Hello,

We supply cameras and travel gear to two large electronics chains. Their buyers go through our range line by line every year, and a product with many returns loses its place. For next season they want a foldable camera quadcopter drone for people who film on holiday. We expect to deliver 20,000 a year.

Folded, with its propellers on and its camera held still, it must fit a bag compartment of 260 x 150 x 110 mm. Ready to fly it may weigh 1 kg. It should hover for 24 minutes on a charge. The battery must come out without tools and stay under the 100 Wh that airlines allow. The user opens and folds the aircraft by hand. It has to stand 2,000 foldings, and nothing may fold by itself at full power.

The camera records 4K video on a microSD card of 15 x 11 x 1 mm. In hover it must look anywhere from the horizon to straight down. In flight the horizon must stay level and steady while the body tilts up to 25 degrees any way. On flat ground only the feet may touch.

It must notice obstacles ahead and on both sides from 4 m, and hold its place indoors without satellites. Our users have Micro USB cables with grips of up to 10.6 x 8.5 mm, and these must plug in. It flies in dry weather from 0 to 40 °C. Our workshop must be able to change a broken arm with screwdrivers and no soldering.

The maker is a plastics moulder with a small die-casting shop. Its moulds can have three side slides at most. Its assemblers are seasonal, so nothing should need fitting or adjusting by feel.

Kind regards

## Design

**Energy first, because it sets the rotors**

At the limit of 1 kg the aircraft weighs 9.8 N. That is 2.45 N a rotor in hover, and I want twice that, 4.9 N, for control. For landings I take twice the weight on two feet, about 10 N a leg.

Hover power falls as the rotor grows. With 177 mm rotors and 890 g, momentum theory gives 13 W a rotor, or 53 W in all. With blade, motor and electronics losses I reckon on 140 W. A 127 mm rotor would fold smaller, but it needs 177/127 times the rotor power. That makes about 195 W, and the same battery lasts 18 minutes, so I take 177 mm.

Twenty-four minutes at 140 W is 56 Wh. Three lithium polymer cells of 3.8 V and 5.2 Ah hold 59.3 Wh and weigh 294 g. At the full 1 kg, power would rise by (1/0.89)^1.5 to 167 W, which gives only 21 minutes. My own mass target is therefore 890 g, well under the customer's.

**Getting 430 mm of rotors into a 150 mm pocket**

The rotor shafts stand 253 mm apart across and 195 mm fore and aft, which leaves 18 mm between the front and rear discs. Open, that is 430 mm wide, so a fixed frame is out. I hinge four arms of 110 mm to the hull, the front pair folding backward and the rear pair forward, each through 117°.

If all four lay at one height, front and rear arms would have to park side by side. Another 27.6 mm motor pod on each flank would take the folded width to about 185 mm. I set the front hinges 21.5 mm above the rear ones instead, and the arms stack. The blades pivot on their hubs and fold along the arms. Folded, the aircraft measures 229 x 130 x 96 mm.

The battery could sit in a closed bay, but then two skins lie over each other. I make its shell the back of the aircraft. It drops into a well and two hooks snap under the well's floor. Each hook is a lever with a button. Pressing it swings the lever 2.7° and draws the hook back 1.7 mm, past its 0.9 mm barb. A foam pad under the pack's front takes up the play.

**Arms that must not fold themselves**

Each rotor's direction follows from its corner, and with this choice every motor's reaction pushes its arm toward folding. At peak that is about 0.09 N·m. A clamp knob would hold it, but users forget knobs. I use a face cam: two teeth on a sliding cam, 50° ramps and a coil spring at about 60 N. Even at the teeth's mean radius of 2.7 mm this gives 60 x tan 50° x 2.7 = 0.19 N·m before friction, twice what is needed. The teeth are still 5.5° up their ramps when the arm meets its stop, so they keep pressing it there. The 3 mm pin is riveted into the fixed cam and its collar holds the spring, so the spring's force never reaches the plastic ears.

Plastic teeth would be simpler, but 2,000 foldings on such small ramps call for steel. At 80,000 of each cam a year I press and sinter them.

A user may push on an open arm. Twenty newtons at the pod is 2.2 N·m. Two lugs at 6.65 mm radius, one above and one below, take 165 N each. On 13.5 mm² that is 12 MPa in shear. Where a lug presses on the end of its groove in the body, 2.9 x 1.8 mm, it is 32 MPa, the tighter figure. PC-ABS yields near 50 MPa, but one lug bearing alone would make 63, so a push test must show that they share, or the lugs must grow taller.

The arms are two shells of PA6-GF30, 13 mm wide and 15 mm high, moulded and screwed together. Glass-filled nylon gives the stiffness that 4.9 N at 110 mm asks for. Hull, decks and covers are PC-ABS with walls of about 1.3 mm and mostly 0.6 to 1° of draft. The lower hull needs slides left, right and front, which uses up the three allowed.

The legs fold under the arms and open past the vertical, so a landing presses them onto their stops. The stop's lever is short. At a front leg, 10 N x 17.5 mm over 3.8 mm makes 46 N, and a rib inside the pod backs that spot.

**Propulsion**

The motors are bought 2207 outrunners of 1,350 rpm/V. Peak torque of 0.09 N·m needs 0.09/0.0071 = 13 A, inside their 14 A. When all four rotors speed up together they draw 52 A for a moment, so the pack's 40 A fuse is bought to pass that for 10 seconds. The shafts end in M4 studs, left-hand on the clockwise rotors. Drag tightens the propellers, and each fits only its own motors. The speed controllers sit in the pods, where the motor draws air over them through two vents.

**Holding the camera level**

Two axes would level the horizon but pass on every twitch of the nose. I take three direct-drive motors in the order roll, yaw, pitch, hung on four silicone dampers. Roll and yaw work through 30° each way and pitch from 45° up to 90° down. Cast stops lie 3° beyond each, so the flat leads in the hollow shafts cannot be wound up.

The roll motor carries the fork below its axis. I estimate 4.6 mN·m at worst, against 7 rated. Yaw and pitch have 3.5 mN·m each. A camera of about 45 g costs 0.44 mN·m for each millimetre that its mass centre lies off the axis, so 3.5 mN·m allows 8 mm. The offsets of camera and fork still have to be worked out. The motors bring their own bearings, and a 683 bearing carries the camera's other side.

The arms of the gimbal and the camera shells are die-cast A380. It is stiff at these sections and carries the camera's heat away. The pivot bearing goes in last, bonded into a bore 0.15 mm larger than itself, so nobody has to align it. A clamp that snaps on over the lens holds the camera still in the bag.

**Senses, leads and assembly**

Bought infrared sensors with 5 m range look ahead, left, right and down, and a flow camera watches the floor. The USB socket lies in a dish of 11.5 x 9 mm.

Two power leads and a signal lead run through each hinge to a keyed plug. A loop in the hull gives the 18 mm that folding draws out. The antennas sit in the rear legs, away from boards and battery.

The arms are built as units. Each drops onto its ear and takes one screw from below, then its plug. The rear deck and the nose close over them, then the belly cover goes on, then the gimbal and the propellers. To change a front arm, the workshop removes the battery and two hull screws, lifts the nose on its slack leads, and undoes one plug and one screw. A rear arm needs the battery, belly cover and rear deck off, and its antenna lead threaded again.

**What the brief gets**

- Folded size: met, 229 x 130 x 96 mm of 260 x 150 x 110 with propellers and clamp, and about 100 mm high with the taller battery.
- Mass under 1 kg: met on paper as it stands, until one is weighed. The target is 890 g; the piece-by-piece sum with the clamp is 919 g. The larger cells bring it to 979 g before their taller shell, so that aircraft must be weighed.
- 24 minutes: missed as it stands. It is 25 minutes at 890 g and 24 at 919 g, with the pack nearly flat and no reserve for landing. The cells fill their tray, so before release the battery must grow about 8 mm taller for 60 g more of them: 71 Wh at 979 g and 162 W gives 26 minutes, if measured hover power bears out my estimate. At 8% charge the flight controller must land the aircraft by itself, with two minutes in hand. The larger cells reach that point after 26.3 x 0.92 = 24 minutes; the landing must be proved in flight. The battery's roof runs on into the nose cover, so both have to be redrawn, clear of the folded blades. The model still has the lower 59 Wh battery.
- Battery: met, 59 Wh, or 71 Wh with the larger cells, of 100 allowed, out by two buttons.
- 2,000 foldings: to be tested.
- No folding at full power: met on paper for the arms, 0.19 against 0.09 N·m. A hand at the pod folds them with about 2 N plus friction. The legs' detents are to be tested under vibration.
- 4K on microSD: met by the bought camera module, recorder and card socket.
- Camera angles: met in level hover, and 30° of roll and 45° of upward pitch cover the 25° tilt. Steadiness is to be tested. Straight down is lost when the nose rises in braking, or in hover with the wind behind. That stays open: pitch must reach 90 + 25 = 115°, with a longer stop groove and lead.
- Only the feet touch: met at rest, with 8.5 mm under a level camera but only 1.7 mm at its worst angle, which the soft dampers could use up in a hard landing. In a descent the flight controller must turn it level as soon as the downward sensor reads 1 m; drop tests have to show that 8.5 mm is enough.
- Obstacles from 4 m: met by the sensors' 5 m rating, but to be tested in bright sun. Holding place indoors is to be tested.
- USB grip: met, 10.6 x 8.5 mm in a dish of 11.5 x 9.
- 0 to 40 °C: to be tested. A speed controller held at its peak current in still air could overheat, so it must cut its motor off once the rotor has stood still under power for half a second. The test must show that this is soon enough.
- Arm change without soldering: met; the rear ones take longer.
- Three slides: met. No adjusting by feel: met for the pivot bearing; the rest is to be tried on the line.

Other weak spots: hinge play lets a rotor rock by about 1 mm. Flight tests must show that the controller copes, or the 0.1 mm gaps at the hinge faces must shrink. The leg stops and pins need drop tests.

design.py (build123d, millimetres) builds the pieces and their assembly, and ends with product, the parts list, where each made piece names the folder of its shop programs. Its other words: bodies: what moves as one, the first standing still; joins: how the copies of a body hold; joints: a tree, each at 0 in the pose drawn; stops: copies that meet at the end of a range; followers: pushed along until they touch; springs: their two ends; cables: drawn only; order: each copy with the way it comes from, and how far; show: about six seconds of the product at work; yearly: how many are made in a year; spec: the ratings, loads, sizes and flows of such a product; drives: what moves each axis; tools: tool points with their payload; balances: it walks, flies, swims or balances. Part 1 of 4:

FILE: design.py
"""Folding camera quadcopter with a three-axis gimbal. The nose points to -y, the left side to +x."""

import functools
import math

from build123d import *


# An outline is a list of corners (u, v) or (u, v, radius). A half outline is mirrored about u = 0.

# Mouldings and castings
WALL = 1.3
DRAFT = 1
CORE_DRAFT = 0.6  # bosses, ribs and bores
CAST_DRAFT = 2
PLAY = 0.2
SEAM = 0.15
COVE, RIB_COVE = 0.6, 0.5  # radii in the corners between walls, and at the feet of ribs and bosses

# Screws: thread, clearance hole, pilot hole, counterbore, boss
SMALL, SMALL_CLEAR, SMALL_PILOT, SMALL_SINK, SMALL_BOSS = 1.6, 1.8, 1.25, 3.4, 3.6
LARGE, LARGE_CLEAR, LARGE_PILOT, LARGE_SINK, LARGE_BOSS = 2, 2.2, 1.6, 4.3, 4.2

# Skeleton
HINGE_X, HINGE_Y = 32, 41
FRONT_ARM_Z, REAR_ARM_Z = 63, 41.5
ARM_LENGTH, ARM_SWEEP, ARM_FOLD = 110, 31, 117
ROLL_Z, YAW_Y, PITCH_Z = 40, -99, 22
ROTOR_ANGLES = (71, 86, 121, 25)  # front left, front right, rear left, rear right

# Arm: x along it from the hinge, z from its seam
ARM_WIDTH, ARM_HEIGHT, ARM_ROUND = 13, 15, 2.8
BARREL_D, BARREL_ROOF = 18, 1.4
CAM_TUBE_D = 10.2
WIRE_WINDOW = (9, 5.4)
STOP_RADII, STOP_SWEEP, STOP_H = (5.2, 8.1), 40, 1.8  # a lug above and one below share a hand's force
POD_D, POD_BOTTOM, POD_ROOF = 27.6, -7.8, 2
FRONT_POD_TOP, REAR_POD_TOP = 14.5, 20.5
POD_SEAM = [(-1, 0), (7.5, 9)]  # from the pod's axis: the seam climbs over the lens
POD_LINE = [(-14, -1.9), (-0.2, -1.9), (7.8, 7.9), (15, 7.9)]  # the lower edge of a raised band that follows it
POD_BLEND = [(-21, 6.9), (-17.5, 8), (-15, 10), (-13.8, 13), (-11, 13.6)]
LENS_WALL, LENS_WINDOW = 1.3, [(12.1, -6.4, 1), (12.1, 3, 1.5), (8, 7.4, 1.5)]
LENS_BACK = 6.7  # from the pod's axis: the window ends square to the arm, which leaves its edges blunt
LENS_REST_D, LENS_REST_ANGLE = 1.6, 33  # two posts in each shell stand behind the lens
ARM_SCREWS, POD_SCREW = (19, 57), 8.7
PHASE_SLOT = (3.6, 6.4, -9.6)  # size and place
SLEEVE, SLEEVE_AT = (2.7, 5.4, 4), (12, 3.77, 1.95)  # it grips the leads behind the hinge
RECESS_Z, KEEL_WIDTH, KEEL_Z = -2.2, 9.4, -5.3
KEEL_VENT, POD_VENT = (18, 2.4, -27), (3, 5, -6)  # size and place: the motor draws air in here, over the speed controller and out through the pod's roof

# Leg: x along it from its pin, lying stowed
LEG_PIN_D, LEG_PIN_LENGTH, LEG_PIN_Z, LEG_PIN_HEAD, LEG_PIN_KNURL = 2, 24.4, -5, (3.4, 0.8), 5
# Detent: a spring round the pin presses the leg onto a rib of the pod, which drops into one groove when open and another when stowed; 21 to 26 N, 0.1 N m
LEG_SLOT, LEG_DETENT_TIP, LEG_DETENT_RISE, LEG_DETENT_RAMP = 13.9, 0.8, 0.4, 50
LEG_SPRING_D, LEG_SPRING_WIRE, LEG_SPRING_COILS, LEG_SPRING_FREE = 3.4, 0.6, 5, 7.5
LEG_SPRING_FITTED = (LEG_PIN_LENGTH - ARM_WIDTH) / 2
FRONT_LEAN, REAR_LEAN, LEG_RADIUS, LEG_CROWN = 17.5, 21, 2.6, (10.4, -3.2)
LEG_CHANNEL, LEG_FLOOR = 10, -1.1
LEG_RIB_WIDTH, LEG_RIB_Z, LEG_RIB_START = 3, -4.2, 6
LEG_RIB_GAP = (17, 44)
ANTENNA, ANTENNA_X = (18, 5, 0.5), -21  # in the channel of each rear leg, clear of boards and battery
FRONT_LEG, REAR_LEG = ((z + LEG_PIN_Z - LEG_RADIUS) / math.cos(math.radians(lean)) for z, lean in ((FRONT_ARM_Z, FRONT_LEAN), (REAR_ARM_Z, REAR_LEAN)))

# Hinge detent: two teeth pull the arm onto the stop at both ends; the pin's collar and riveted tail take the spring's force
HINGE_PIN_D, HINGE_PIN_LENGTH, HINGE_PIN_COLLAR, HINGE_PIN_RIVET = 3, 20, (7, 0.9), 4.3
CAM_D, CAM_KEY, HINGE_PLAY = 7.6, (2.4, 4.9), 0.1
CAM_LOBE_D, CAM_LOBE_REACH, CAM_LOBE_ANGLE = 4.2, 6.3, 125  # the fixed cam's foot: two lobes carry its torque into the hull, and one is screwed down
CAM_RISE, CAM_TIP, CAM_RAMP = 0.8, 0.7, 50
CAM_POCKET, FIXED_CAM_H, SLIDING_CAM_H = 2.5, 4.6, 2.5
CAM_LEAD = 5.5  # the teeth are still this far up their ramps when the arm meets its stop
CAM_LIFT = CAM_D / 2 * math.sin(math.radians(CAM_LEAD)) * math.tan(math.radians(CAM_RAMP))
EAR_FACE = ARM_HEIGHT / 2 + HINGE_PLAY
CAM_FACE = FIXED_CAM_H - CAM_POCKET - EAR_FACE
HINGE_SPRING_D, HINGE_SPRING_WIRE, HINGE_SPRING_COILS, HINGE_SPRING_FREE = 6.6, 1.1, 3, 9.7
HINGE_SPRING_Z = CAM_FACE + CAM_LIFT + SLIDING_CAM_H
HINGE_SPRING_FITTED = ARM_HEIGHT / 2 - BARREL_ROOF - PLAY / 2 - HINGE_PIN_COLLAR[1] - HINGE_SPRING_Z

# Flight motor and propeller: z from the pod's top
MOTOR_D, MOTOR_SCREW_CIRCLE, MOTOR_FOOT = 26.6, 16, 3.4
CAN_Z, MOTOR_TOP, STATOR_D = (4.9, 12.2), 16, 22
SHAFT_D, STUB_D, STUB_H = 3, 4, 5  # M4, left-hand on the clockwise rotors: a propeller fits its own motors only, and its drag tightens it
MOTOR_BEARING = (3, 7, 3)  # 683
HUB_LENGTH, HUB_WIDTH, HUB_WAIST, HUB_POST_D = 30, 9.4, 7.6, 8
HUB_DECK, HUB_GAP, HUB_PLATE = 3.5, 4.2, 1.9
HUB_INSERT_D, HUB_EYE_D, HUB_OVAL = 5, 2.6, (7.6, 4.2, 7.6, 0.5)  # oval: length, width, place, depth
BLADE_PIVOT, BLADE_EYE_D, BLADE_BOSS_D, BLADE_BOSS_LAP = 9, 8, 4, 0.5  # a blade turns on a boss of the hub, which reaches into the cap
RIVET_D, RIVET_HEAD, RIVET_GRIP = 2, (3.6, 0.6), 8.8  # DIN 6791, through cap, boss and hub: a propeller is one unit
BLADE_ROOT, BLADE_WASHER = 3.9, (4.2, 7, 0.3)  # a light wave spring, as it sits, keeps the blade from rocking
BLADE_Z = MOTOR_TOP + HUB_DECK + BLADE_ROOT / 2
BLADE_SWING = 180 - math.degrees(math.asin((HUB_POST_D + BLADE_EYE_D) / 2 / BLADE_PIVOT))
ROTOR_D = 177
BLADE_EDGE, BLADE_THINNEST, BLADE_BEVEL = 0.3, 0.85, 1  # the thinnest wall that fills runs out to the trailing edge in a short bevel
AEROFOIL = [(0, 0, 0), (0.004, 0.02, 0.55), (0.2, 1.5, 0.65), (0.6, 1.25, 0.45), (1, 0, 0)]  # poles along the chord, and their share of camber and thickness
BLADE_ROWS = [  # from the pin: station, leading edge y and z, trailing edge y and z, thickness
    (3, 3.6, 0, -3.6, 0, 3), (7, 3.8, 0.4, -3.9, -0.3, 2.9), (11, 4.6, 1.2, -6.6, -1.9, 2.4), (15, 5.5, 1.7, -11, -4, 2.1),
    (20, 6.1, 1.8, -13.8, -5.3, 1.9), (30, 6.3, 1.5, -12.6, -4.6, 1.7), (45, 5.7, 0.8, -9.6, -3.1, 1.5),
    (60, 4.7, 0.1, -6.8, -2.1, 1.3), (73, 3.6, -0.5, -4.4, -1.7, 1.2), (77.5, 2.6, -0.8, -3.3, -1.6, 1.15), (ROTOR_D / 2 - BLADE_PIVOT, 1, -1.1, -1.7, -1.4, 1.1),
]

# The back, from nose to tail: y, half width, height of the belt line, half width at the shoulder, top, crown, shoulder radius
BACK_ROWS = [
    (-112, 13.6, 76, 13, 85, 0.8, 3.6), (-110.8, 15.6, 76.5, 14.5, 87.2, 1.1, 4.2), (-107.5, 17.2, 77, 15.8, 89.3, 1.4, 4.8), (-100, 18.5, 78, 16.9, 91.4, 1.6, 5.5),
    (-85, 20.2, 79, 18.5, 93.5, 1.8, 6), (-60, 22.2, 80, 20.2, 95.8, 2.2, 6.5), (-45, 23.2, 80, 21, 97.1, 2.5, 6.5),
    (-28, 24.3, 79, 21.3, 98.3, 2.7, 6), (-18, 24.6, 76, 18.2, 98.5, 2.6, 3.2), (0, 24.6, 76, 17.8, 98, 2.6, 3),
    (24, 24.6, 76, 17.8, 96.2, 2.6, 3), (50, 23.5, 75, 17.9, 93, 2.6, 3), (75, 21.6, 74, 18, 89, 2.6, 3.2),
    (95, 19, 72, 16.5, 85.2, 2.4, 3.5), (105, 15.4, 70, 13.6, 82.6, 2, 3.2), (110, 11.2, 69, 10, 80.8, 1.4, 2.6), (112.5, 6, 68, 5.5, 79, 0.7, 1.6),
]
BACK_FOOT, BACK_LEAN = 46, 1.3
NOSE_Y, TAIL_Y = BACK_ROWS[0][0], BACK_ROWS[-1][0]

# Nose cover, grille and sensor bezel
NOSE_RIM_Z, NOSE_SLOPE = 72, 5.3
NOSE_NOTCH = (-60, -52.6)
NOSE_STEP_Y, NOSE_STEP_Z, NOSE_REAR_Y = -45, 88, -26
NOSE_SHELF_Z, NOSE_SHELF_HALF = 85.5, 19.7  # sunk between the flanks, for the floor of the battery's tongue
SHELF_PAD, SHELF_PAD_Y = (34, 7, 2), -32  # squeezed by a quarter, it lifts the tongue with 8 N: the hooks bear, and the tail is pressed down
NOSE_SCREWS = [(0, -104), (12, -85), (-12, -85)]
SHELF_SCREW = [(0, -38)]  # under the battery's tongue
GRILLE = [(0.1, -96), (7, -90, 8), (10.8, -79, 20), (10.8, -56, 1.5)]
GRILLE_SLOTS, GRILLE_PITCH, GRILLE_SLOT = 8, 2.5, 1.25
GRILLE_SLOT_ENDS, GRILLE_SLOT_REAR = (-92.5, -90.5, -87, -80), -58
GRILLE_SEAT, GRILLE_SLOPE, GRILLE_PROUD = (-76, 92.5), 5.4, 0.5
GRILLE_GATE_ROOM = (3.6, 4, 0.7)  # a notch under the rim of the seat takes what is left of the grille's gate
BEZEL, BEZEL_FACE = [(12.9, -6.7, 1.8), (12.9, 5.5, 5)], [(11.3, -4.6, 3), (11.3, 4.8, 4.6)]
BEZEL_Z, BEZEL_DEPTH, BEZEL_EYES = 78.7, 3.6, 3
EYE_PITCH, EYE_D, EYE_LENGTH, EYE_BOARD = 12.6, 7.6, 5.5, (22, 8.6, 1.2)

# Lower hull
HULL_Z, HULL_TOP = 28, 56
HULL_LOW = [(22.6, -51.5, 3), (24, -19), (24, 55), (22.8, 81, 9), (14, 92, 6)]
HULL_HIGH = [(23.1, -52, 3), (24.5, -19), (24.5, 55), (24, 84, 9), (15.5, 98.5, 6)]
CHIN = [(17, [(20.2, -49.3, 2), (21, -21.5, 2)]), (19.6, [(22.1, -51, 2.6), (23.3, -19.5, 2)]), (HULL_Z + 1, [(22.3, -51.2, 2.8), (23.6, -17, 2)])]
WAIST = [(22, [(15, -22, 1), (15, 8, 1)]), (26.4, [(22.6, -26, 1), (23.4, 10.5, 1)]), (HULL_Z + 1, [(22.7, -26, 1), (23.5, 11.5, 1)])]
TURRET_Y, TURRET_Z, TURRET_D, TURRET_EYE = -5, 18, 15, 10.2
FLOOR_Z, TAIL_SEAM_Z = 39, 42
FRONT_EAR_Z, REAR_EAR_Z, EAR_THICK = FRONT_ARM_Z - EAR_FACE, REAR_ARM_Z - EAR_FACE, 4.2
FRONT_EAR = [(21.5, -51.3), (42.3, -51.3, 10), (42.3, -33.7, 10), (22.4, -27.3)]
REAR_EAR = [(22.8, 24), (42.3, 34.5, 10), (42.3, 47.6, 10), (22.8, 55)]
RIM = [(-22.5, FRONT_EAR_Z), (-15, FLOOR_Z), (22, FLOOR_Z), (24, REAR_EAR_Z), (55, REAR_EAR_Z), (57, TAIL_SEAM_Z)]
SIDE_EYES_Y, SIDE_EYES_Z, SIDE_EYES_X, SIDE_BEZEL = -35.8, 27.5, 25.6, (26, 12.4, 4)
DOWN_EYES_Y = -36.6
USB_Y, USB_WINDOW, RESET_Y, RESET_D = 12, (8.6, 3.6), 4.8, 1.6
USB_DISH, USB_WALL = (11.5, 9), (22.2, 23.2)  # room for the largest grip of a Micro-B plug, 10.6 x 8.5
WAIST_VENTS, WAIST_VENT_Y = (16.9, 19.5), (-4, 7)
BELLY_OPENING = [(16.5, 17, 2), (16.5, 28.6, 2), (13.5, 31.6, 2), (13.5, 83, 3)]  # every socket under the main board is reached through it
TAIL_LENS_WIDTH, TAIL_LENS_TOP = 26, 33
TAIL_LENS_SEAT, SENSOR_SEAT = 1.8, (1.2, 7)  # posts behind the ends of the lens, and a rib between the eyes of each range sensor
GIMBAL_WINDOW = (12, 7, 47)  # width, height, middle
TOWERS, TOWER_TOP = [(10, -33.6), (-10, -33.6)], 52
PEGS, PEG_D, PEG_H = [(side * x, y) for x, y in ((21, -49.7), (24.3, -30.6)) for side in (1, -1)], 2.4, 2.4  # they locate the front deck
DECK_SCREWS = [(x, y) for y in (-11, 42) for x in (17.2, -17.2)]
BELLY_SCREWS = [(18, 33), (-18, 33), (17.4, 78), (-17.4, 78)]
BOARD_PINS, BOARD_PIN_D, BOARD_PIN_H = [(17.2, 62), (-17.2, 62)], 2.1, 4  # they locate the main board and the rear deck
BOSS_TOP = 31.4

# Belly cover, fan, heat sink and radio
BELLY = [(15.5, [(15.5, 25, 2), (16.5, 62), (12, 84, 3)]), (17.5, [(18.6, 22.5, 2), (19.6, 62), (14, 87, 4)]), (HULL_Z, [(23.3, 12.5, 2), (23.3, 62), (19.5, 90.5, 8)])]
FAN_Y, FAN_BOX, FAN_BOX_Z = 51.6, 23.6, 11
FAN_SIDE, FAN_HEIGHT, FAN_PITCH, FAN_BORE, FAN_HUB = 20, 6, 16, 18.6, 9
FAN_SCREW_HEAD, FAN_SCREW_LENGTH = 3, 6
VENTS, VENT_PITCH, VENT_WIDTH, VENT_TOP, VENT_RUNS = 9, 2.6, 1.3, 23, ((13, 30.4), (73, 92))
SINK_Z, SINK_LENGTH, SINK_WIDTH, SINK_BASE, SINK_FIN = 23.5, 44, 25, 1.6, (1, 4, 3)  # fins: thickness, height, pitch
SINK_SCREWS = [(0, FAN_Y - 18.5), (0, FAN_Y + 18.5)]
RADIO = (23, 30, 4.6)

# Rear deck with the battery well
DECK = [(FLOOR_Z, [(24.2, 16, 1), (24.2, 55), (23.5, 82.5, 9), (14.8, 95.4, 6)]), (47.5, [(24, 22, 1), (24, 55), (23.1, 82, 9), (14.4, 94.6, 6)]),
        (55, [(21.7, 29, 0.6), (21.7, 55), (21.5, 79, 7), (12, 85, 5)])]
WELL_HALF, WELL_REAR, WELL_ROUND, WELL_LEAD = 19.15, 78.95, 4, 1.2
CAP_THICK, FRONT_CAP = 4.3, [(19.5, FRONT_EAR[0][1]), *FRONT_EAR[1:3], (19.5, FRONT_EAR[3][1])]
REAR_CAP = [(19.5, 24.6), (42.3, 34.2, 9.6), (42.3, 48.4, 9.6), (19.5, 54)]
LATCH_Y, LATCH_WIDTH, LATCH_X, LATCH_LEG, LATCH_BARB, LATCH_TRAVEL = -2, 7, 20.5, 1.2, 0.9, 1.8
LATCH_ROOM = 0.25  # with the pack pushed home, the barbs pass this far under the deck
PLUG_Y, PLUG = -16.4, (22, 6, 5.7)

# Front deck with the nose tray
BLOCK = [(23.3, -52.2, 3), (24, -31), (22.2, -27), (22.2, -22.2, 1)]
WEB = 1.2
FRONT_CAP_Z = FRONT_ARM_Z + EAR_FACE
BLOCK_TOP = FRONT_CAP_Z + CAP_THICK
NOSE_TRAY, NOSE_TRAY_DEPTH = [(16.6, -112.2, 5), (22.7, -49)], 4.4
TRAY_WINDOW = (18, 18, -91)
CARD_Y, CARD_BOX, CARD_Z, CARD_SLOT = -69, (18, 18, 10.6), 61.6, (12, 1.6)
CARD_COVE = 0.3  # the card socket all but fills its box
CARD_NOTCH = 7  # under the slot, for the nail that pushes the card home
GPS_Y, GPS_Z, GPS_BOARD, GPS_PATCH = -67.5, 80, (22, 28, 1.2), (17, 4)
GPS_SCREWS = [(0, GPS_Y - 11.3), (0, GPS_Y + 11.3)]

# Battery
BATTERY_RIM_Z, SKIRT_Z, SKIRT = 74.5, 52, (-13, 8, 46)
TRAY_Z, TRAY_FRONT, TRAY_HALF, TRAY_REAR = FLOOR_Z + WALL, -21.1, 18.9, 78.7
TRAY_WALL, TRAY_LEAD = 1.3, 1.2
CELL, CELL_Y = (34, 88, 13), 32.5  # the stack can swell by a tenth
CELL_PAD, CELL_PAD_Y, CELL_RIB_Z = (20, 16, 8), 50, 86  # soft foam between the stack and two ribs of the roof
FUSE, FUSE_X = (4.5, 4.5, 12.5), 14.9
WELD_LINE, WELD_LEDGE_X = [(-21.5, 82), (50, 79)], 17.6  # the tray's flanks are welded under two ledges; its energy director is drawn melted down
TONGUE_Z, TONGUE_LEDGE_X = NOSE_STEP_Z + 2 * SEAM, 18.2
TONGUE_FLOOR = [(19.4, -44.3, 1), (19.4, -25.5), (18.5, -21.8), (17.3, -21.8), (17.3, -21)]  # it shuts the pack under its board
RELEASE = [(-14, 72, 2.5), (-9.6, 55.4, 2), (6.4, 55.4, 2.5), (21.5, 72, 3)]
RELEASE_FACE, RELEASE_SPRING_AT = 25.4, (1, 63)
RELEASE_BAR_D, RELEASE_BAR_Z, RELEASE_WEB, RELEASE_JOURNAL = 2.3, 75.7, (-13.6, 18.8), 3  # each release is a lever that hangs on this bar
RELEASE_SWING = math.degrees(math.atan((LATCH_X - TRAY_HALF) / (RELEASE_BAR_Z - TRAY_Z - TRAY_LEAD)))
RELEASE_SPRING_D, RELEASE_SPRING_WIRE, RELEASE_SPRING_COILS, RELEASE_SPRING_FREE = 5, 0.6, 3.5, 5.7
KEY_Y, KEY_D, KEY_TOP = -26.5, 11, 98.7
LAMP_Y, LAMP_PITCH, LAMPS, LAMP_D = -12.5, 8.9, 4, 4.8

# Circuit boards
MAIN_BOARD = [(6.2, -35.4, 1), (6.2, -29.6, 0.6), (17.7, -29.6, 1), (17.7, -24.4, 1), (21.4, -24.4, 2), (21.4, 72, 3), (12, 88, 3)]
MAIN_BOARD_Z, MAIN_BOARD_T = 31.9, 1.2
BOARD_T = 1
ESC_HEAD, ESC_TAIL, ESC_Z = 22.4, (9.2, 48), 1.6
ESC_POWER_PADS, ESC_SIGNAL_PAD, ESC_PHASE_PADS = [(-44.6, 2.7), (-44.6, -2.7)], (-46.2, 0), [(-1.4, y) for y in (-4.4, 0, 4.4)]
BATTERY_BOARD = [(13, -35, 2), (13, -31, 1), (17.6, -29.6, 2), (17.6, -23.4, 2), (13, -22, 1), (13, 27, 2)]
BATTERY_BOARD_Z, BATTERY_BOARD_SCREWS = 90, [(15, KEY_Y), (-15, KEY_Y), (-10, 7)]  # two of them flank the power key
ARM_SOCKET, ARM_PLUG, ARM_PLUG_PITCH = (11, 5, 6), (9.4, 3.6, 4.5), 3.5  # a plug's nose; its grip is as large as the socket
FRONT_SOCKET, REAR_SOCKET = (12.1, -26.8), (6.5, 70)  # of the left arms: the front one stands, the rear one lies with its back here
NOSE_SOCKET_Y, GIMBAL_SOCKET_Y, SENSOR_SOCKETS, RADIO_SOCKET, FAN_SOCKET = -32.4, -26.8, [(x, 25) for x in (12, 4, -4, -12)], (-4, 73), (7, 73)
CELL_PADS, PACK_PADS = [(10, -8), (-10, -8)], [(4.4, -16.4), (-3.4, -16.4)]  # plus, minus
TAP_PADS = [(x, -8.4) for x in (-2, 0, 2, -5)]  # two balancing taps, the thermistor and its return
GIMBAL_BOARD = [(12.4, -22.6, 2), (12.4, 6.6, 2)]
FLAT_SOCKETS = [(x, -9.6) for x in (-8.4, -3, 3, 8.4)]  # on the gimbal board's forward face: roll, yaw, camera, pitch

# Gimbal carrier: x across, y up from the roll axis, z forward from its back face
CARRIER_Y, CARRIER_T, CARRIER_WALL = -62.5, 4.5, 1.6
CARRIER = [(13, -25, 30), (31.4, -22.6, 7), (31.4, -9.4, 7), (15, -5.5, 2), (15, 6.5, 2), (20, 9, 3), (20, 20, 5.5)]
CARRIER_SCREWS, COVER_DEPTH = [(9.6, -19.8), (-9.6, -19.8)], 5
DAMPERS = [(24, -16), (-24, -16), (13.4, 13.6), (-13.4, 13.6)]
DAMPER_NECK, DAMPER_BULB, DAMPER_BODY, DAMPER_BORE, DAMPER_GAP, DAMPER_GRIP = 5, 7.2, 8.4, 2.8, 7, 1.5
DAMPER_PLATE = [(30, -22.4, 6), (30, -10, 6), (23, -7, 2), (23, 4, 2), (19.4, 8, 2), (19.4, 19.6, 5.5)]
PLATE_WINDOW, PLATE_SCREWS = (17, 27, -2), [(18, -2), (-18, -2)]

# Gimbal motors, roll arm and fork
ROLL_MOTOR_D, GIMBAL_MOTOR_D, GIMBAL_MOTOR_H, GIMBAL_STATOR_H = 19, 14, 8, 3.4
GIMBAL_MOTOR_BORE, GIMBAL_MOTOR_HOLES = 3, [(4.4, 0), (-4.4, 0)]
LEAD_BUSH, LEAD_BUSH_PILOT = (2.4, GIMBAL_MOTOR_BORE - 0.05, 2.6), 1  # it keeps the flat leads off the castings' edges, and its end centres the motor
# Stops lie three degrees beyond the working range of each axis, so that no flat lead can be wound up
ROLL_RANGE, YAW_RANGE, PITCH_RANGE = (-33, 33), (-33, 33), (-48, 93)
ROLL_PEG_D, ROLL_PEG_AT, YAW_LUG, YAW_LUG_SWEEP, PITCH_LUG, PITCH_LUG_T, STOP_DEPTH = 2.4, 12.2, (7.7, 8.9), 24, (5.4, 7.2), 1.8, 1.2
ROLL_DISC_D, ROLL_DISC_T, ROLL_BEAM = 21, 2, (9, 16, 22)  # beam: width, underside, top
YAW_CUP_D, YAW_CUP_TOP, GIMBAL_FLOOR = 18.4, 24, 1.6
ROLL_ARM_Y = CARRIER_Y - CARRIER_T - GIMBAL_MOTOR_H
YAW_FACE = ROLL_Z + YAW_CUP_TOP - GIMBAL_FLOOR - GIMBAL_MOTOR_H
FORK_DEPTH, FORK_HALF, FORK_INNER, FORK_LAP = 11.4, 23.5, 18.4, 21.3
FORK_Z, FORK_TOP, FORK_HUB_TOP, FORK_SHOULDER, FORK_STUB = 25.6, 31.4, 33.7, 23.6, 16
FORK_SCREWS = [(2.8, 19.6), (-2.8, 19.6)]
FORK_KEY = (2, 0.7)  # width and height of the V on each lap, which lines a leg up
FORK_DISC_D, PITCH_CUP = 17.6, (17.2, 25.9)
MOTOR_CAP_H, CAP_PEG_D, CAP_PEG_CIRCLE, CAP_PEG_H = 2.4, 1.7, 12.2, 1.2
PITCH_LEAD_WINDOW, BEAM_HOLE_Y = (-1.6, 1.6, 6.3, 9.3), -8  # the flat lead's way

# Camera and its transport clamp: z forward from the pitch axis
CAMERA, CAMERA_BACK, CAMERA_FRONT = (29, 27, 5), 12, 5
SNOUT_D, SNOUT_LENGTH = 26.6, 11
CHEEK_D, CHEEK_X = 21.6, 16.3
TRUNNION_D, TRUNNION_FLATS, TRUNNION_COLLAR, TRUNNION_SQUEEZE = 6, 5, (7.2, 11.9, 13), 0.08
CAMERA_SCREWS, CAMERA_BOARD_Z, CAMERA_THREAD_END = [(10.4, 9.4), (-10.4, -9.4)], -6, -0.5
CAMERA_SINK = 3.9  # DIN 974-1, for the head of an M1.6 screw
HEAT_PAD = (12, 12, 2)  # it leads the heat from the back of the module into the cast shells
LENS_RING_LENGTH, LENS_RING_FACE_D, LENS_GLASS, LENS_BORE, LENS_SPIGOT = 6, 22, (18, 1), 15, (23.6, 2)
LENS_GROOVE, LENS_GROOVE_Z = (0.5, 0.3), 1.7  # width and depth, behind the cone
PIVOT_BEARING, PIVOT_RACE, PIVOT_BEARING_X = (3, 7, 3), 4.3, 20.3  # 683
PIVOT_SEAT_D, PIVOT_SEAT_X = 7.15, PIVOT_BEARING_X - 0.3  # 9/32 inch reamer: the bearing goes in last and finds its own place on the pivot; retaining compound fills the gap
CLAMP_D, CLAMP_EYE, CLAMP_Z, CLAMP_TOP, CLAMP_HALF = 29.8, 25, (11.2, 16.4), 25.6, 14
CLAMP_ARM, LATTICE_PITCH, LATTICE_HOLE = (13.7, 23.6), 5.2, 3.5
CLAMP_RIB_D, CLAMP_PINCH = 1.4, 0.15  # four ribs pinch the lens ring
CLAMP_WALL, CLAMP_WEB_END = 1.6, -14  # a web lies on the camera and ties the arms
CLAMP_BARB, CLAMP_CATCH, CLAMP_LEAD = 0.7, 55, 28  # the arms snap behind the carrier, and let go at about 13 N


# ---------------------------------------------------------------- sketches and drafted features

SIDE, FRONT = Plane.YZ, Plane.XZ
CUT, KEEP = Mode.SUBTRACT, Mode.INTERSECT
FAR = 200


def tan(degrees):
    return math.tan(math.radians(degrees))


def polar(radius, degrees, x=0.0, y=0.0):
    return x + radius * math.cos(math.radians(degrees)), y + radius * math.sin(math.radians(degrees))


def flipped(outline, side=-1):
    return [(side * u, *rest) for u, *rest in outline]


def both(half):
    return [*half, *flipped(half)[::-1]]


def rect(width, height, radius=0.0, u=0.0, v=0.0):
    return [(u + a * width / 2, v + b * height / 2, radius) for a, b in ((1, -1), (1, 1), (-1, 1), (-1, -1))]


def span(u0, u1, v0, v1, radius=0.0):
    return rect(abs(u1 - u0), abs(v1 - v0), radius, (u0 + u1) / 2, (v0 + v1) / 2)


def blunted(outline):
    """The outline of a wall whose inside has room for a cove at every corner."""
    return [(u, v, max(radius[0], 3) if radius else 6) for u, v, *radius in outline]


def sketch(outline, z=0.0, inset=0.0, at=Plane.XY):
    """The outline as a face at height z over a plane, moved inward by inset, with its corners rounded."""
    corners = [(Vector(c[0], c[1], z), c[2] if len(c) > 2 else 0) for c in outline]
    if sum(a.cross(b).Z for (a, _), (b, _) in zip(corners, corners[1:] + corners[:1])) < 0:
        corners.reverse()
    turns = []
    for k, (point, radius) in enumerate(corners):
        come, go = (point - corners[k - 1][0]).normalized(), (corners[(k + 1) % len(corners)][0] - point).normalized()
        point += Vector(-come.Y - go.Y, come.X + go.X) * (inset / (1 + come.dot(go)))
        turn = math.atan2(come.cross(go).Z, come.dot(go))
        if radius:
            radius = max(radius - inset * math.copysign(1, turn), 0.3)
            reach, bulge = radius * abs(math.tan(turn / 2)), radius / math.cos(turn / 2) - radius
            turns.append([point - come * reach, point + (go - come).normalized() * bulge, point + go * reach])
        else:
            turns.append([point])
    edges = []
    for this, following in zip(turns, turns[1:] + turns[:1]):
        edges += [Edge.make_three_point_arc(*this)] if len(this) > 1 else []
        edges += [Edge.make_line(this[-1], following[0])] if (this[-1] - following[0]).length > 1e-6 else []
    return at * Face(Wire(edges))


def disc(diameter, z=0.0, spot=(0, 0), at=Plane.XY):
    return at * Face(Wire.make_circle(diameter / 2, Plane((spot[0], spot[1], z))))


def tower(levels, inset=0.0, at=Plane.XY, mode=Mode.ADD):
    """Straight faces between outlines: levels of (z, outline) or (z, outline, its own inset)."""
    return loft([sketch(outline, z, inset + sum(more), at) for z, outline, *more in levels], ruled=True, mode=mode)


def pad(outline, z0, z1, draft=0.0, inset=0.0, at=Plane.XY, mode=Mode.ADD):
    """The outline raised from z0 to z1; it narrows by the draft on its way."""
    if draft:
        return tower([(z0, outline), (z1, outline, abs(z1 - z0) * tan(draft))], inset, at, mode)
    return extrude(sketch(outline, z0, inset, at), z1 - z0, dir=at.z_dir, mode=mode)


def bosses(spots, diameter, z0, z1, draft=0.0, at=Plane.XY, mode=Mode.ADD):
    """Round pads of that diameter at z0; they narrow by the draft on their way to z1."""
    way, length = (0, 0, math.copysign(1, z1 - z0)), abs(z1 - z0)
    cone = lambda place: Solid.make_cone(diameter / 2, diameter / 2 - length * tan(draft), length, place)
    pin = lambda place: Solid.make_cylinder(diameter / 2, length, place)
    add([at * (cone if draft else pin)(Plane((u, v, z0), z_dir=way)) for u, v in spots], mode=mode)


holes = functools.partial(bosses, mode=CUT)
pocket = functools.partial(pad, mode=CUT)
CENTRE = [(0, 0)]


def turned(profile, x=0.0, y=0.0, mode=Mode.ADD):
    """A profile of (radius, z) revolved about the upright through x, y."""
    return revolve(sketch(profile, at=Plane((x, y, 0), (1, 0, 0), (0, -1, 0))), Axis((x, y, 0), (0, 0, 1)), mode=mode)


def edges_at(shape, *heights):
    """The edges that lie flat at those heights."""
    return [edge for edge in shape.edges() if any(all(abs((edge @ t).Z - z) < 0.01 for t in (0, 0.5, 1)) for z in heights)]


def flatted(diameter, across, z=0.0, at=Plane.XY):
    """A round section with two flats, which lie across y."""
    return at * (disc(diameter, z) & sketch(rect(2 * diameter, across), z)).faces()[0]


def sector(radii, start, end, z=0.0, at=Plane.XY):
    """A piece of a ring, between two angles."""
    inner, outer = (Edge.make_three_point_arc(*[(*polar(r, a), z) for a in (start, (start + end) / 2, end)]) for r in radii)
    return at * Face(Wire([inner, Edge.make_line(inner @ 1, outer @ 1), outer, Edge.make_line(outer @ 0, inner @ 0)]))


def eased(rows, count):
    """Rows at even steps, on curves that pass through the given ones and never overshoot them."""
    steps = [math.hypot(b[0] - a[0], 2 * max(abs(v - u) for u, v in zip(a[1:], b[1:]))) for a, b in zip(rows, rows[1:])]
    rates = [[(v - u) / h for u, v in zip(a, b)] for a, b, h in zip(rows, rows[1:], steps)]
    slopes = [rates[0], *([2 * p * q / (p + q) if p * q > 0 else 0 for p, q in zip(a, b)] for a, b in zip(rates, rates[1:])), rates[-1]]
    out = []
    for i in range(count):
        s, k = i * sum(steps) / (count - 1), 0
        while k < len(steps) - 1 and s > steps[k]:
            s, k = s - steps[k], k + 1
        t, h = s / steps[k], steps[k]
        out.append([(1 + 2 * t) * (1 - t) ** 2 * a + t * (1 - t) ** 2 * h * p + t * t * (3 - 2 * t) * b + t * t * (t - 1) * h * q
                    for a, b, p, q in zip(rows[k], rows[k + 1], slopes[k], slopes[k + 1])])
    return out


# The four corners: side (+1 left), end (-1 front), height, heading of the open arm, sense of folding, sense of the rotor
CORNERS = [(side, end, FRONT_ARM_Z if end < 0 else REAR_ARM_Z, 90 - side * (90 - end * ARM_SWEEP), -side * end, side * end)
           for end in (-1, 1) for side in (1, -1)]
FRONT_CORNERS, REAR_CORNERS = CORNERS[:2], CORNERS[2:]


# ---------------------------------------------------------------- arms and legs

POD = [(ARM_LENGTH, 0)]
MOTOR_SCREWS = [polar(MOTOR_SCREW_CIRCLE / 2, 45 + 90 * k, ARM_LENGTH) for k in range(4)]
LEG_PIN = [(ARM_LENGTH, LEG_PIN_Z)]
LENS_RESTS = [polar(POD_D / 2 - LENS_WALL - LENS_REST_D / 2 - 0.05, way * LENS_REST_ANGLE, ARM_LENGTH) for way in (1, -1)]


def arm_section(inset=0.0, x=0.0):
    half, high = ARM_WIDTH / 2, ARM_HEIGHT / 2
    narrow = half - high * tan(CAST_DRAFT)
    return sketch(both([(narrow, -high, ARM_ROUND), (half, 0), (narrow, high, ARM_ROUND)]), x, inset, SIDE)


def drum(diameter, bottom, top, edge, inset=0.0, x=0.0, mode=Mode.ADD):
    """An upright barrel that is widest at z = 0."""
    r, edge = diameter / 2 - inset, max(edge - inset, 0.4)
    turned([(0, bottom), (r + bottom * tan(CORE_DRAFT), bottom, edge), (r, 0), (r - top * tan(CORE_DRAFT), top, edge), (0, top)], x, mode=mode)


def under_arm_seam(drop=0.0):
    """Side view of all that lies under the seam between an arm's two shells."""
    climb = [(ARM_LENGTH + x, z - drop) for x, z in POD_SEAM]
    return [(-FAR, -FAR), (-FAR, -drop), *climb, (FAR, climb[-1][1]), (FAR, -FAR)]


def arm_top_body(pod_top, inset=0.0):
    """The upper shell's skin, or with an inset the room inside it."""
    with BuildPart() as body:
        extrude(arm_section(inset), ARM_LENGTH, dir=(1, 0, 0))
        drum(BARREL_D, -2, ARM_HEIGHT / 2 - inset * BARREL_ROOF / WALL, 0.8, inset)
        drum(POD_D, -2, pod_top - inset * POD_ROOF / WALL, 1.2, inset, ARM_LENGTH)
    return body.part


def wire_window(grow=0.0, mode=CUT):
    pad(rect(*WIRE_WINDOW, 1.2), -BARREL_D / 2 - 1, -CAM_TUBE_D / 2 - 0.8, inset=-grow, at=SIDE, mode=mode)


def stop_lug(way):
    extrude(sector(STOP_RADII, -STOP_SWEEP / 2, STOP_SWEEP / 2, way * (EAR_FACE + STOP_H)), STOP_H + 1, dir=(0, 0, -way))


def arm_top(pod_top):
    roof, pod_roof = ARM_HEIGHT / 2 - BARREL_ROOF, pod_top - POD_ROOF
    screws, pod_screw = [(x, 0) for x in ARM_SCREWS], [(ARM_LENGTH + POD_SCREW, 0)]
    with BuildPart() as shell:
        add(arm_top_body(pod_top))
        loft([sketch(both([(ARM_WIDTH / 2 - 0.6, 3), (ARM_WIDTH / 2 - 1, z, 3)]), ARM_LENGTH + x, at=SIDE) for x, z in POD_BLEND])
        add(arm_top_body(pod_top, WALL), mode=CUT)
        pocket(under_arm_seam(), -FAR, FAR, at=FRONT)
        # hinge: the spring's tube, the pin's bearing, the stop lug and the window for the wires
        bosses(CENTRE, CAM_TUBE_D, 0, ARM_HEIGHT / 2 - 0.8, -CORE_DRAFT)
        holes(CENTRE, CAM_D + 0.4, 0, roof, CORE_DRAFT)
        holes(CENTRE, HINGE_PIN_D + HINGE_PLAY, 0, ARM_HEIGHT)
        holes(CENTRE, HINGE_PIN_D + 0.7, roof, roof + 0.3, 45)
        stop_lug(1)
        wire_window()
        # bosses that locate the lower shell and clamp the speed controller
        bosses(screws, SMALL_BOSS, -0.6, ARM_HEIGHT / 2 - 0.8, -CORE_DRAFT)
        holes(screws, SMALL_PILOT, -0.6, ARM_HEIGHT / 2 - WALL)
        bosses(pod_screw, SMALL_BOSS, ESC_Z + BOARD_T, pod_roof + 0.5, -CORE_DRAFT)
        holes(pod_screw, SMALL_PILOT, ESC_Z, ESC_Z + 6.5)
        bosses(LENS_RESTS, LENS_REST_D, LENS_WINDOW[-1][1] - 1.6, pod_roof + 0.5, -CORE_DRAFT)
        # the motor's seat
        holes(MOTOR_SCREWS, LARGE_CLEAR, pod_roof - 1, pod_top)
        holes(POD, 6, pod_roof - 1, pod_top)
        pocket(rect(*PHASE_SLOT[:2], 1.5, ARM_LENGTH + PHASE_SLOT[2]), pod_roof - 1, pod_top)
    return shell.part


def arm_bottom_body(leg, lean, inset=0.0):
    """The lower shell's skin with the recess and the slot for the leg, or with an inset the room inside it."""
    recess = ARM_LENGTH - leg - LEG_RADIUS - 1
    stop = lambda z: ARM_LENGTH + (LEG_RADIUS - math.sin(math.radians(lean)) * (z - LEG_PIN_Z)) / math.cos(math.radians(lean))
    high, low = POD_SEAM[-1][1] + 1, POD_BOTTOM + inset
    with BuildPart() as slot:
        pad([(recess, low - 2), (stop(low - 2), low - 2), (stop(LEG_PIN_Z - 1), LEG_PIN_Z - 1), (stop(LEG_PIN_Z - 1) - 0.1, RECESS_Z), (recess, RECESS_Z)], -FAR, FAR, inset=-inset, at=FRONT)
        pad(span(0, FAR, -LEG_SLOT / 2, LEG_SLOT / 2), RECESS_Z + 2, low - 3, -CORE_DRAFT, -inset, mode=KEEP)
    with BuildPart() as body:
        extrude(arm_section(inset), ARM_LENGTH, dir=(1, 0, 0))
        pocket([(recess - 1.5, -ARM_HEIGHT), (recess, RECESS_Z), (FAR, RECESS_Z), (FAR, -ARM_HEIGHT)], -FAR, FAR, inset=-inset, at=FRONT)
        drum(BARREL_D, inset - ARM_HEIGHT / 2, 2, 0.8, inset)
        if inset:
            bosses(POD, POD_D - 2 * inset + 2 * low * tan(CORE_DRAFT), low, high, -CORE_DRAFT)
        else:
            drum(POD_D, POD_BOTTOM, high + 2, 0.8, 0, ARM_LENGTH)
        add(slot.part, mode=CUT)
        pad(span(recess - 5, ARM_LENGTH - POD_D / 2 - 1, -KEEL_WIDTH / 2, KEEL_WIDTH / 2, 1.5), -0.5, KEEL_Z + inset, DRAFT, inset)
    return body.part


def arm_counterbores(grow=0.0, mode=CUT):
    bosses([(x, 0) for x in ARM_SCREWS], SMALL_SINK + 2 * grow, -1.8 + grow, POD_BOTTOM, -CORE_DRAFT, mode=mode)
    bosses([(ARM_LENGTH + POD_SCREW, 0)], SMALL_SINK + 2 * grow, ESC_Z - 1.2 + grow, POD_BOTTOM - 1, -CORE_DRAFT, mode=mode)


def lens_window(inset=0.0, mode=CUT):
    pad(both(LENS_WINDOW), ARM_LENGTH + LENS_BACK + inset, ARM_LENGTH + POD_D, inset=inset, at=SIDE, mode=mode)


def leg_pin_hole(way, mode=CUT):
    """Toward +y (-1) the room for the spring and the pin's head, toward -y (1) the seat of the pin's knurl."""
    if way > 0:
        bosses(LEG_PIN, LEG_PIN_D - 0.02, ARM_WIDTH / 2 - 1, POD_D, at=FRONT, mode=mode)
    bosses(LEG_PIN, LEG_PIN_HEAD[0] + 0.15, LEG_PIN_LENGTH / 2 + 0.2 if way > 0 else -ARM_WIDTH / 2, way * POD_D, at=FRONT, mode=mode)


def detent_ridge(x, tip, base):
    """Plan of the rib that holds a leg, from its tip back to that y."""
    half = LEG_DETENT_TIP / 2 + (LEG_DETENT_RISE - ARM_WIDTH / 2 - tip) / tan(LEG_DETENT_RAMP)
    return [(x + u, y) for u, y in both([(half, tip), (half + (tip - base) / tan(LEG_DETENT_RAMP), base)])]


def pod_band():
    with BuildPart() as band:
        pad([*[(ARM_LENGTH + x, z) for x, z in POD_LINE], (FAR, FAR), (0, FAR)], -FAR, FAR, at=FRONT)
        bosses(POD, POD_D + 2 * SEAM, POD_BOTTOM, POD_SEAM[-1][1], mode=KEEP)
        holes(POD, POD_D - WALL, POD_BOTTOM, FRONT_POD_TOP)
        pocket(span(0, ARM_LENGTH, -LEG_SLOT / 2 - 0.2, LEG_SLOT / 2 + 0.2), POD_BOTTOM, FRONT_POD_TOP)
    return band.part

def arm_bottom(leg, lean):
    floor, screws, pod_screw = WALL - ARM_HEIGHT / 2, [(x, 0) for x in ARM_SCREWS], [(ARM_LENGTH + POD_SCREW, 0)]
    with BuildPart() as shell:
        add(arm_bottom_body(leg, lean))
        add(arm_bottom_body(leg, lean, WALL), mode=CUT)
        add(pod_band())
        pad(under_arm_seam(), -FAR, FAR, at=FRONT, mode=KEEP)
        lens_window()
        bosses(LENS_RESTS, LENS_REST_D, LENS_WINDOW[0][1] + 2, POD_BOTTOM + 0.6, -CORE_DRAFT)
        pocket(rect(*KEEL_VENT[:2], 1, ARM_LENGTH + KEEL_VENT[2]), KEEL_Z, 0)
        pocket(rect(*POD_VENT[:2], 1, ARM_LENGTH + POD_VENT[2]), RECESS_Z, 0)
        # hinge: the cams' tube with two keyways, the stop lug and the window for the wires
        bosses(CENTRE, CAM_TUBE_D, 0, floor - 0.5, -CORE_DRAFT)
        holes(CENTRE, CAM_D + HINGE_PLAY, -ARM_HEIGHT / 2, 0, -CORE_DRAFT)
        holes(CENTRE, CAM_D + 0.7, -ARM_HEIGHT / 2, 0.3 - ARM_HEIGHT / 2, 45)
        pocket(rect(CAM_TUBE_D + 1, CAM_KEY[0] + HINGE_PLAY / 2), floor, 0, -CORE_DRAFT)
        stop_lug(-1)
        wire_window()
        # screw towers, and the rest under the speed controller's tail
        for x in ARM_SCREWS:
            pad(rect(6, KEEL_WIDTH - 1.6, 1, x), 0, (KEEL_Z if x > ARM_LENGTH - leg - 4 else -ARM_HEIGHT / 2) + 0.6, -CORE_DRAFT)
        bosses(pod_screw, SMALL_SINK + 2.2, ESC_Z, POD_BOTTOM + 0.6, -CORE_DRAFT)
        pad(span(ARM_LENGTH + 3.9, ARM_LENGTH + POD_SCREW, -1.8, 1.8), RECESS_Z, POD_BOTTOM + 0.6, -CORE_DRAFT)  # backs the leg's stop
        pad(rect(1, 4, 0, ARM_LENGTH - ESC_TAIL[1] + 9), ESC_Z, (KEEL_Z if leg > ESC_TAIL[1] - 12 else -ARM_HEIGHT / 2) + 0.6, -CORE_DRAFT)
        arm_counterbores()
        holes(screws, SMALL_BOSS + 0.1, -0.6, 0)
        holes(screws + pod_screw, SMALL_CLEAR, POD_BOTTOM, ESC_Z)
        # the detent's rib, and the leg pin's two eyes
        pad(detent_ridge(ARM_LENGTH, LEG_DETENT_RISE - ARM_WIDTH / 2, -LEG_SLOT / 2 - 0.3), RECESS_Z + 0.5, POD_BOTTOM)
        for way in (1, -1):
            pad(rect(LEG_PIN_HEAD[0] + 2.2, 5.4, 0, ARM_LENGTH, way * 10.2), LEG_PIN_Z + 2.8, POD_BOTTOM + 0.8, -CORE_DRAFT)
            leg_pin_hole(-way)
    return shell.part


def make_front_arm_top():
    return arm_top(FRONT_POD_TOP)


def make_rear_arm_top():
    return arm_top(REAR_POD_TOP)


def make_front_arm_bottom():
    return arm_bottom(FRONT_LEG, FRONT_LEAN)


def make_rear_arm_bottom():
    return arm_bottom(REAR_LEG, REAR_LEAN)


def make_pod_lens():
    with BuildPart() as lens:
        bosses(POD, POD_D, POD_BOTTOM, POD_SEAM[-1][1])
        holes(POD, POD_D - 2 * LENS_WALL, POD_BOTTOM, POD_SEAM[-1][1])
        lens_window(0.05, KEEP)
    return lens.part


def leg_channel(length, grow=0.0, mode=CUT):
    with BuildPart() as channel:
        pad(span(-length - 10, -LEG_RADIUS - 0.4, -LEG_CHANNEL / 2, LEG_CHANNEL / 2, 0.8), LEG_FLOOR - grow, LEG_RADIUS + 1, -DRAFT, -grow)
        fillet(edges_at(channel, LEG_FLOOR - grow), COVE + grow)
    add(channel.part, mode=mode)


def leg_eye(mode=CUT):
    bosses(CENTRE, LEG_PIN_D + PLAY, -ARM_WIDTH / 2, ARM_WIDTH, at=FRONT, mode=mode)


def folding_leg(length, lean, ribs, grooves=()):
    half = ARM_WIDTH / 2
    with BuildPart() as leg:
        pad(both([(half - 0.5, -LEG_RADIUS, 2), (half, 0), (half - 0.1, LEG_RADIUS, 0.4)]), -length - LEG_RADIUS, LEG_RADIUS, at=SIDE)
        pad(span(-length - LEG_RADIUS, LEG_RADIUS, -LEG_RADIUS - 0.01, LEG_RADIUS + 0.01, LEG_RADIUS), -FAR, FAR, at=FRONT, mode=KEEP)
        pad(span(-length - LEG_RADIUS, FAR, -half - 0.1, half + 0.1, 2), -FAR, FAR, mode=KEEP)
        tower([(z, span(-length, 1 - LEG_RIB_START, -LEG_CROWN[0] / 2, LEG_CROWN[0] / 2, 2.4), more) for z, more in ((0.2 - LEG_RADIUS, 0), (LEG_CROWN[1], 1.8))])
        for start, end in ribs:
            pad(span(-end, -start, -LEG_RIB_WIDTH / 2, LEG_RIB_WIDTH / 2, 0.6), -LEG_RADIUS + 0.6, LEG_RIB_Z, 10)
        for start, end in grooves:
            pocket(span(-end, -start, -LEG_RIB_WIDTH / 2, LEG_RIB_WIDTH / 2, 0.6), LEG_FLOOR - 1.1, LEG_RIB_Z, -DRAFT)
        leg_channel(length)
        # the eye, with a seat for the spring on one flank and the detent's two grooves in the other
        bosses(CENTRE, LEG_SPRING_D + 0.4, 0, -half, at=FRONT)
        bosses(CENTRE, 2 * LEG_RADIUS - 0.1, 0, half, at=FRONT)
        for fold in (0, 90 + lean):
            pocket(detent_ridge(0, LEG_DETENT_RISE + 0.1 - half, -half - 0.1), -LEG_RADIUS - 0.6, LEG_RADIUS + 0.6, at=Plane.XY.rotated((0, fold, 0)))
        leg_eye()
    return leg.part


def make_front_leg():
    return folding_leg(FRONT_LEG, FRONT_LEAN, [(LEG_RIB_START, LEG_RIB_GAP[0]), (LEG_RIB_GAP[1], FRONT_LEG)], [(LEG_RIB_GAP[0] + 0.2, LEG_RIB_GAP[1] - 0.2)])


def make_rear_leg():
    return folding_leg(REAR_LEG, REAR_LEAN, [(LEG_RIB_START, REAR_LEG)])


def leg_pin_profile():
    """From the head, which seats the spring, to the tip."""
    r, (head, thick) = LEG_PIN_D / 2, LEG_PIN_HEAD
    return [(0, thick), (head / 2 - 0.2, thick), (head / 2, thick - 0.2), (head / 2, 0), (r, 0), (r, 0.4 - LEG_PIN_LENGTH), (r - 0.3, -LEG_PIN_LENGTH), (0, -LEG_PIN_LENGTH)]


def make_leg_pin():
    with BuildPart() as pin:
        turned(leg_pin_profile())
    return pin.part


def make_leg_spring():
    return coil_spring(LEG_SPRING_D, LEG_SPRING_WIRE, LEG_SPRING_FITTED)


def cam_ridge(angle, mode):
    """Two teeth across a diameter, hanging from z = 0."""
    pad(both([(CAM_TIP / 2, -CAM_RISE), (CAM_TIP / 2 + CAM_RISE / tan(CAM_RAMP), 0)]), -CAM_D, CAM_D, at=SIDE.rotated((0, 0, angle)), mode=mode)


CAM_LOBES = [polar(CAM_LOBE_REACH, way * CAM_LOBE_ANGLE) for way in (1, -1)]


def cam_foot(z0, z1, grow=0.0, draft=0.0, at=Plane.XY, mode=Mode.ADD):
    bosses(CENTRE, CAM_D + 2 * grow, z0, z1, draft, at, mode)
    for way in (1, -1):
        lobe = rect(CAM_LOBE_REACH + CAM_LOBE_D, CAM_LOBE_D, CAM_LOBE_D / 2 - 0.1, CAM_LOBE_REACH / 2)
        pad(lobe, z0, z1, draft, -grow, Plane(at.location * Rot(0, 0, way * CAM_LOBE_ANGLE)), mode)


def fixed_cam_blank():
    """Two lands along x, which the teeth cross between the open and the folded arm."""
    rest = ARM_FOLD / 2 + CAM_LEAD
    with BuildPart() as cam:
        bosses(CENTRE, CAM_D, 0, -FIXED_CAM_H)
        for way in (1, -1):
            cam_ridge(way * rest, CUT)
            pocket([(0, 0), polar(CAM_D, way * rest), polar(CAM_D, way * (180 - rest))], -CAM_RISE, 0)
        cam_foot(-FIXED_CAM_H, CAM_POCKET - FIXED_CAM_H)
        holes(CENTRE, HINGE_PIN_D + 0.1, -FIXED_CAM_H, 1)
        holes(CENTRE, HINGE_PIN_RIVET, -FIXED_CAM_H, 1 - FIXED_CAM_H, 45)
    return cam.part


def make_fixed_cam():
    with BuildPart() as cam:
        add(fixed_cam_blank())
        holes(CAM_LOBES, SMALL, -FIXED_CAM_H, 0)
    return cam.part


def make_sliding_cam():
    with BuildPart() as cam:
        cam_ridge(0, Mode.ADD)
        bosses(CENTRE, CAM_D, -CAM_RISE, 0, mode=KEEP)
        bosses(CENTRE, CAM_D, 0, SLIDING_CAM_H)
        pad(rect(2 * CAM_KEY[1], CAM_KEY[0], 0.4), 0, SLIDING_CAM_H)
        holes(CENTRE, HINGE_PIN_D + 0.1, -CAM_RISE, SLIDING_CAM_H)
    return cam.part


def hinge_pin_profile(tail):
    """From the tail, over the collar that seats the spring, to the tip."""
    r, (collar, thick), seat = HINGE_PIN_D / 2, HINGE_PIN_COLLAR, EAR_FACE + CAM_POCKET + HINGE_SPRING_Z + HINGE_SPRING_FITTED
    return [(0, tail[0][1]), *tail, (r, seat), (collar / 2 - 0.2, seat), (collar / 2, seat + 0.2), (collar / 2, seat + thick - 0.2), (collar / 2 - 0.2, seat + thick), (r, seat + thick),
            (r, HINGE_PIN_LENGTH - 0.4), (r - 0.3, HINGE_PIN_LENGTH), (0, HINGE_PIN_LENGTH)]


def make_hinge_pin():
    with BuildPart() as pin:
        turned(hinge_pin_profile([(HINGE_PIN_RIVET / 2, 0), (HINGE_PIN_D / 2, (HINGE_PIN_RIVET - HINGE_PIN_D) / 2)]))
    return pin.part


def coil_spring(diameter, wire, length):
    with BuildPart() as spring:
        with BuildSketch():
            Circle(diameter / 2)
            Circle(diameter / 2 - wire, mode=CUT)
        extrude(amount=length)
    return spring.part


def make_hinge_spring():
    return coil_spring(HINGE_SPRING_D, HINGE_SPRING_WIRE, HINGE_SPRING_FITTED)


# ---------------------------------------------------------------- propellers

BLADE_PINS = [(BLADE_PIVOT, 0), (-BLADE_PIVOT, 0)]
HUB_POST_TOP, HUB_TOP = STUB_H + 0.6, HUB_DECK + HUB_GAP + HUB_PLATE


def hub_outline():
    end, wide = HUB_LENGTH / 2, HUB_WIDTH / 2
    return [(0, -HUB_WAIST / 2, 10), (end, -wide - 0.6, 4.4), (end, wide + 0.6, 4.4), (0, HUB_WAIST / 2, 10), (-end, wide + 0.6, 4.4), (-end, -wide - 0.6, 4.4)]


def make_hub():
    with BuildPart() as hub:
        pad(hub_outline(), HUB_DECK, HUB_DECK - HUB_PLATE, 4)
        bosses(CENTRE, HUB_POST_D, 0, HUB_POST_TOP)
        bosses(BLADE_PINS, 4.6, HUB_DECK - 1, HUB_TOP - HUB_OVAL[3] - RIVET_GRIP, 4)
        bosses(BLADE_PINS, BLADE_BOSS_D, HUB_DECK, HUB_DECK + HUB_GAP + BLADE_BOSS_LAP, CORE_DRAFT)
        holes(CENTRE, HUB_INSERT_D, 0, HUB_POST_TOP)
        holes(BLADE_PINS, RIVET_D + 0.1, 0, HUB_TOP)
    return hub.part


def make_hub_cap():
    deck, (length, width, place, depth) = HUB_DECK + HUB_GAP, HUB_OVAL
    with BuildPart() as cap:
        pad(hub_outline(), deck, HUB_TOP, 8)
        bosses(CENTRE, HUB_WAIST - 0.4, HUB_POST_TOP, deck)
        holes(CENTRE, HUB_EYE_D, HUB_POST_TOP, HUB_TOP)
        with BuildSketch(Plane.XY.offset(HUB_TOP)):
            with Locations((place, 0), (-place, 0)):
                SlotOverall(length, width)
        extrude(amount=-depth, mode=CUT)
        holes(BLADE_PINS, BLADE_BOSS_D, deck, deck + BLADE_BOSS_LAP)
        holes(BLADE_PINS, RIVET_D + 0.1, deck, HUB_TOP)
    return cap.part


def blade_camber(x, lead_y, lead_z, trail_y, trail_z):
    """Poles of the camber line, from the nose to the start of the bevel."""
    chord = Vector(0, trail_y - lead_y, trail_z - lead_z)
    camber = -0.035 * chord.Y * min(1, (x - BLADE_ROWS[0][0]) / 12)
    return [Vector(x, lead_y, lead_z + camber * rise) + chord * f * (1 - BLADE_BEVEL / chord.length) for f, rise, _ in AEROFOIL]


def blade_edge(line):
    return line[-1] + (line[-1] - line[-2]).normalized() * BLADE_BEVEL


def blade_section(*row):
    """A cambered section with a round nose and a bevelled trailing edge."""
    line, up = blade_camber(*row[:-1]), Vector(0, 0, 1)
    halves = [row[-1] * share for *_, share in AEROFOIL[:-1]] + [BLADE_THINNEST / 2]
    upper, lower = ([pole + up * way * half for pole, half in zip(line, halves)] for way in (1, -1))
    tail = [upper[-1], *[blade_edge(line) + up * way * BLADE_EDGE / 2 for way in (1, -1)], lower[-1]]
    return Face(Wire([Edge.make_bezier(*upper), *[Edge.make_line(a, b) for a, b in zip(tail, tail[1:])], Edge.make_bezier(*lower[::-1])]))


def make_ccw_blade():
    r = BLADE_EYE_D / 2
    with BuildPart() as blade:
        loft([blade_section(*row) for row in eased(BLADE_ROWS, 24)])
        for way in (1, -1):
            pad([(-r, -r, r - 0.01), (r + 1.6, -r, 0.8), (r + 1.6, r, 0.8), (-r, r, r - 0.01)], 0, way * BLADE_ROOT / 2)
        holes(CENTRE, BLADE_BOSS_D + PLAY, -BLADE_ROOT, BLADE_ROOT)
    return blade.part


def make_cw_blade():
    with BuildPart() as blade:
        add(mirror(make_ccw_blade(), Plane.XZ, mode=Mode.PRIVATE))
    return blade.part


# ---------------------------------------------------------------- hull

NOSE_PLANE = Plane((0, 0, NOSE_RIM_Z + NOSE_Y * tan(NOSE_SLOPE)), (1, 0, 0), (0, tan(NOSE_SLOPE), 1))
GRILLE_PLANE = Plane((0, 0, GRILLE_SEAT[1] - GRILLE_SEAT[0] * tan(GRILLE_SLOPE)), (1, 0, 0), (0, -tan(GRILLE_SLOPE), 1))
EYES = [(EYE_PITCH / 2, 0), (-EYE_PITCH / 2, 0)]
PLATE_Y = CARRIER_Y + DAMPER_GAP + DAMPER_GRIP  # the damper plate's back face
PLATE_SPOTS = [(x, ROLL_Z + v) for x, v in PLATE_SCREWS]
MAIN_BOARD_TOP, TAIL_POSTS_Y = MAIN_BOARD_Z + MAIN_BOARD_T, MAIN_BOARD[-1][1] + 0.4
DECK_HEAD_Z, TOWER_HEAD_Z, BELLY_HEAD_Z = MAIN_BOARD_Z - 1.5, TOWER_TOP - 1.5, BOSS_TOP - 6
SIDE_SENSOR_X, DOWN_SENSOR_Z = SIDE_EYES_X - 1, CHIN[0][0] + 0.3


def nose_rim(y):
    return NOSE_RIM_Z - (y - NOSE_Y) * tan(NOSE_SLOPE)


def bowl(levels, inset=0.0, mode=Mode.ADD):
    """A faceted body from half outlines; an inset lifts its floor too, and the room inside a wall has round corners."""
    levels = [(z + inset * (0.4 if 0 < k < len(levels) - 1 else 1), both(half)) for k, (z, half) in enumerate(levels)]
    with BuildPart() as body:
        if inset == WALL:
            tower([(z, blunted(outline)) for z, outline in levels], inset)
            fillet(edges_at(body, *[z for z, _ in levels[:-1]]), COVE)
        else:
            tower(levels, inset)
    add(body.part, mode=mode)


def above_rim():
    """Side view of all that lies over the lower hull's rim."""
    return [(-FAR, FAR), (-FAR, RIM[0][1]), *RIM, (FAR, RIM[-1][1]), (FAR, FAR)]
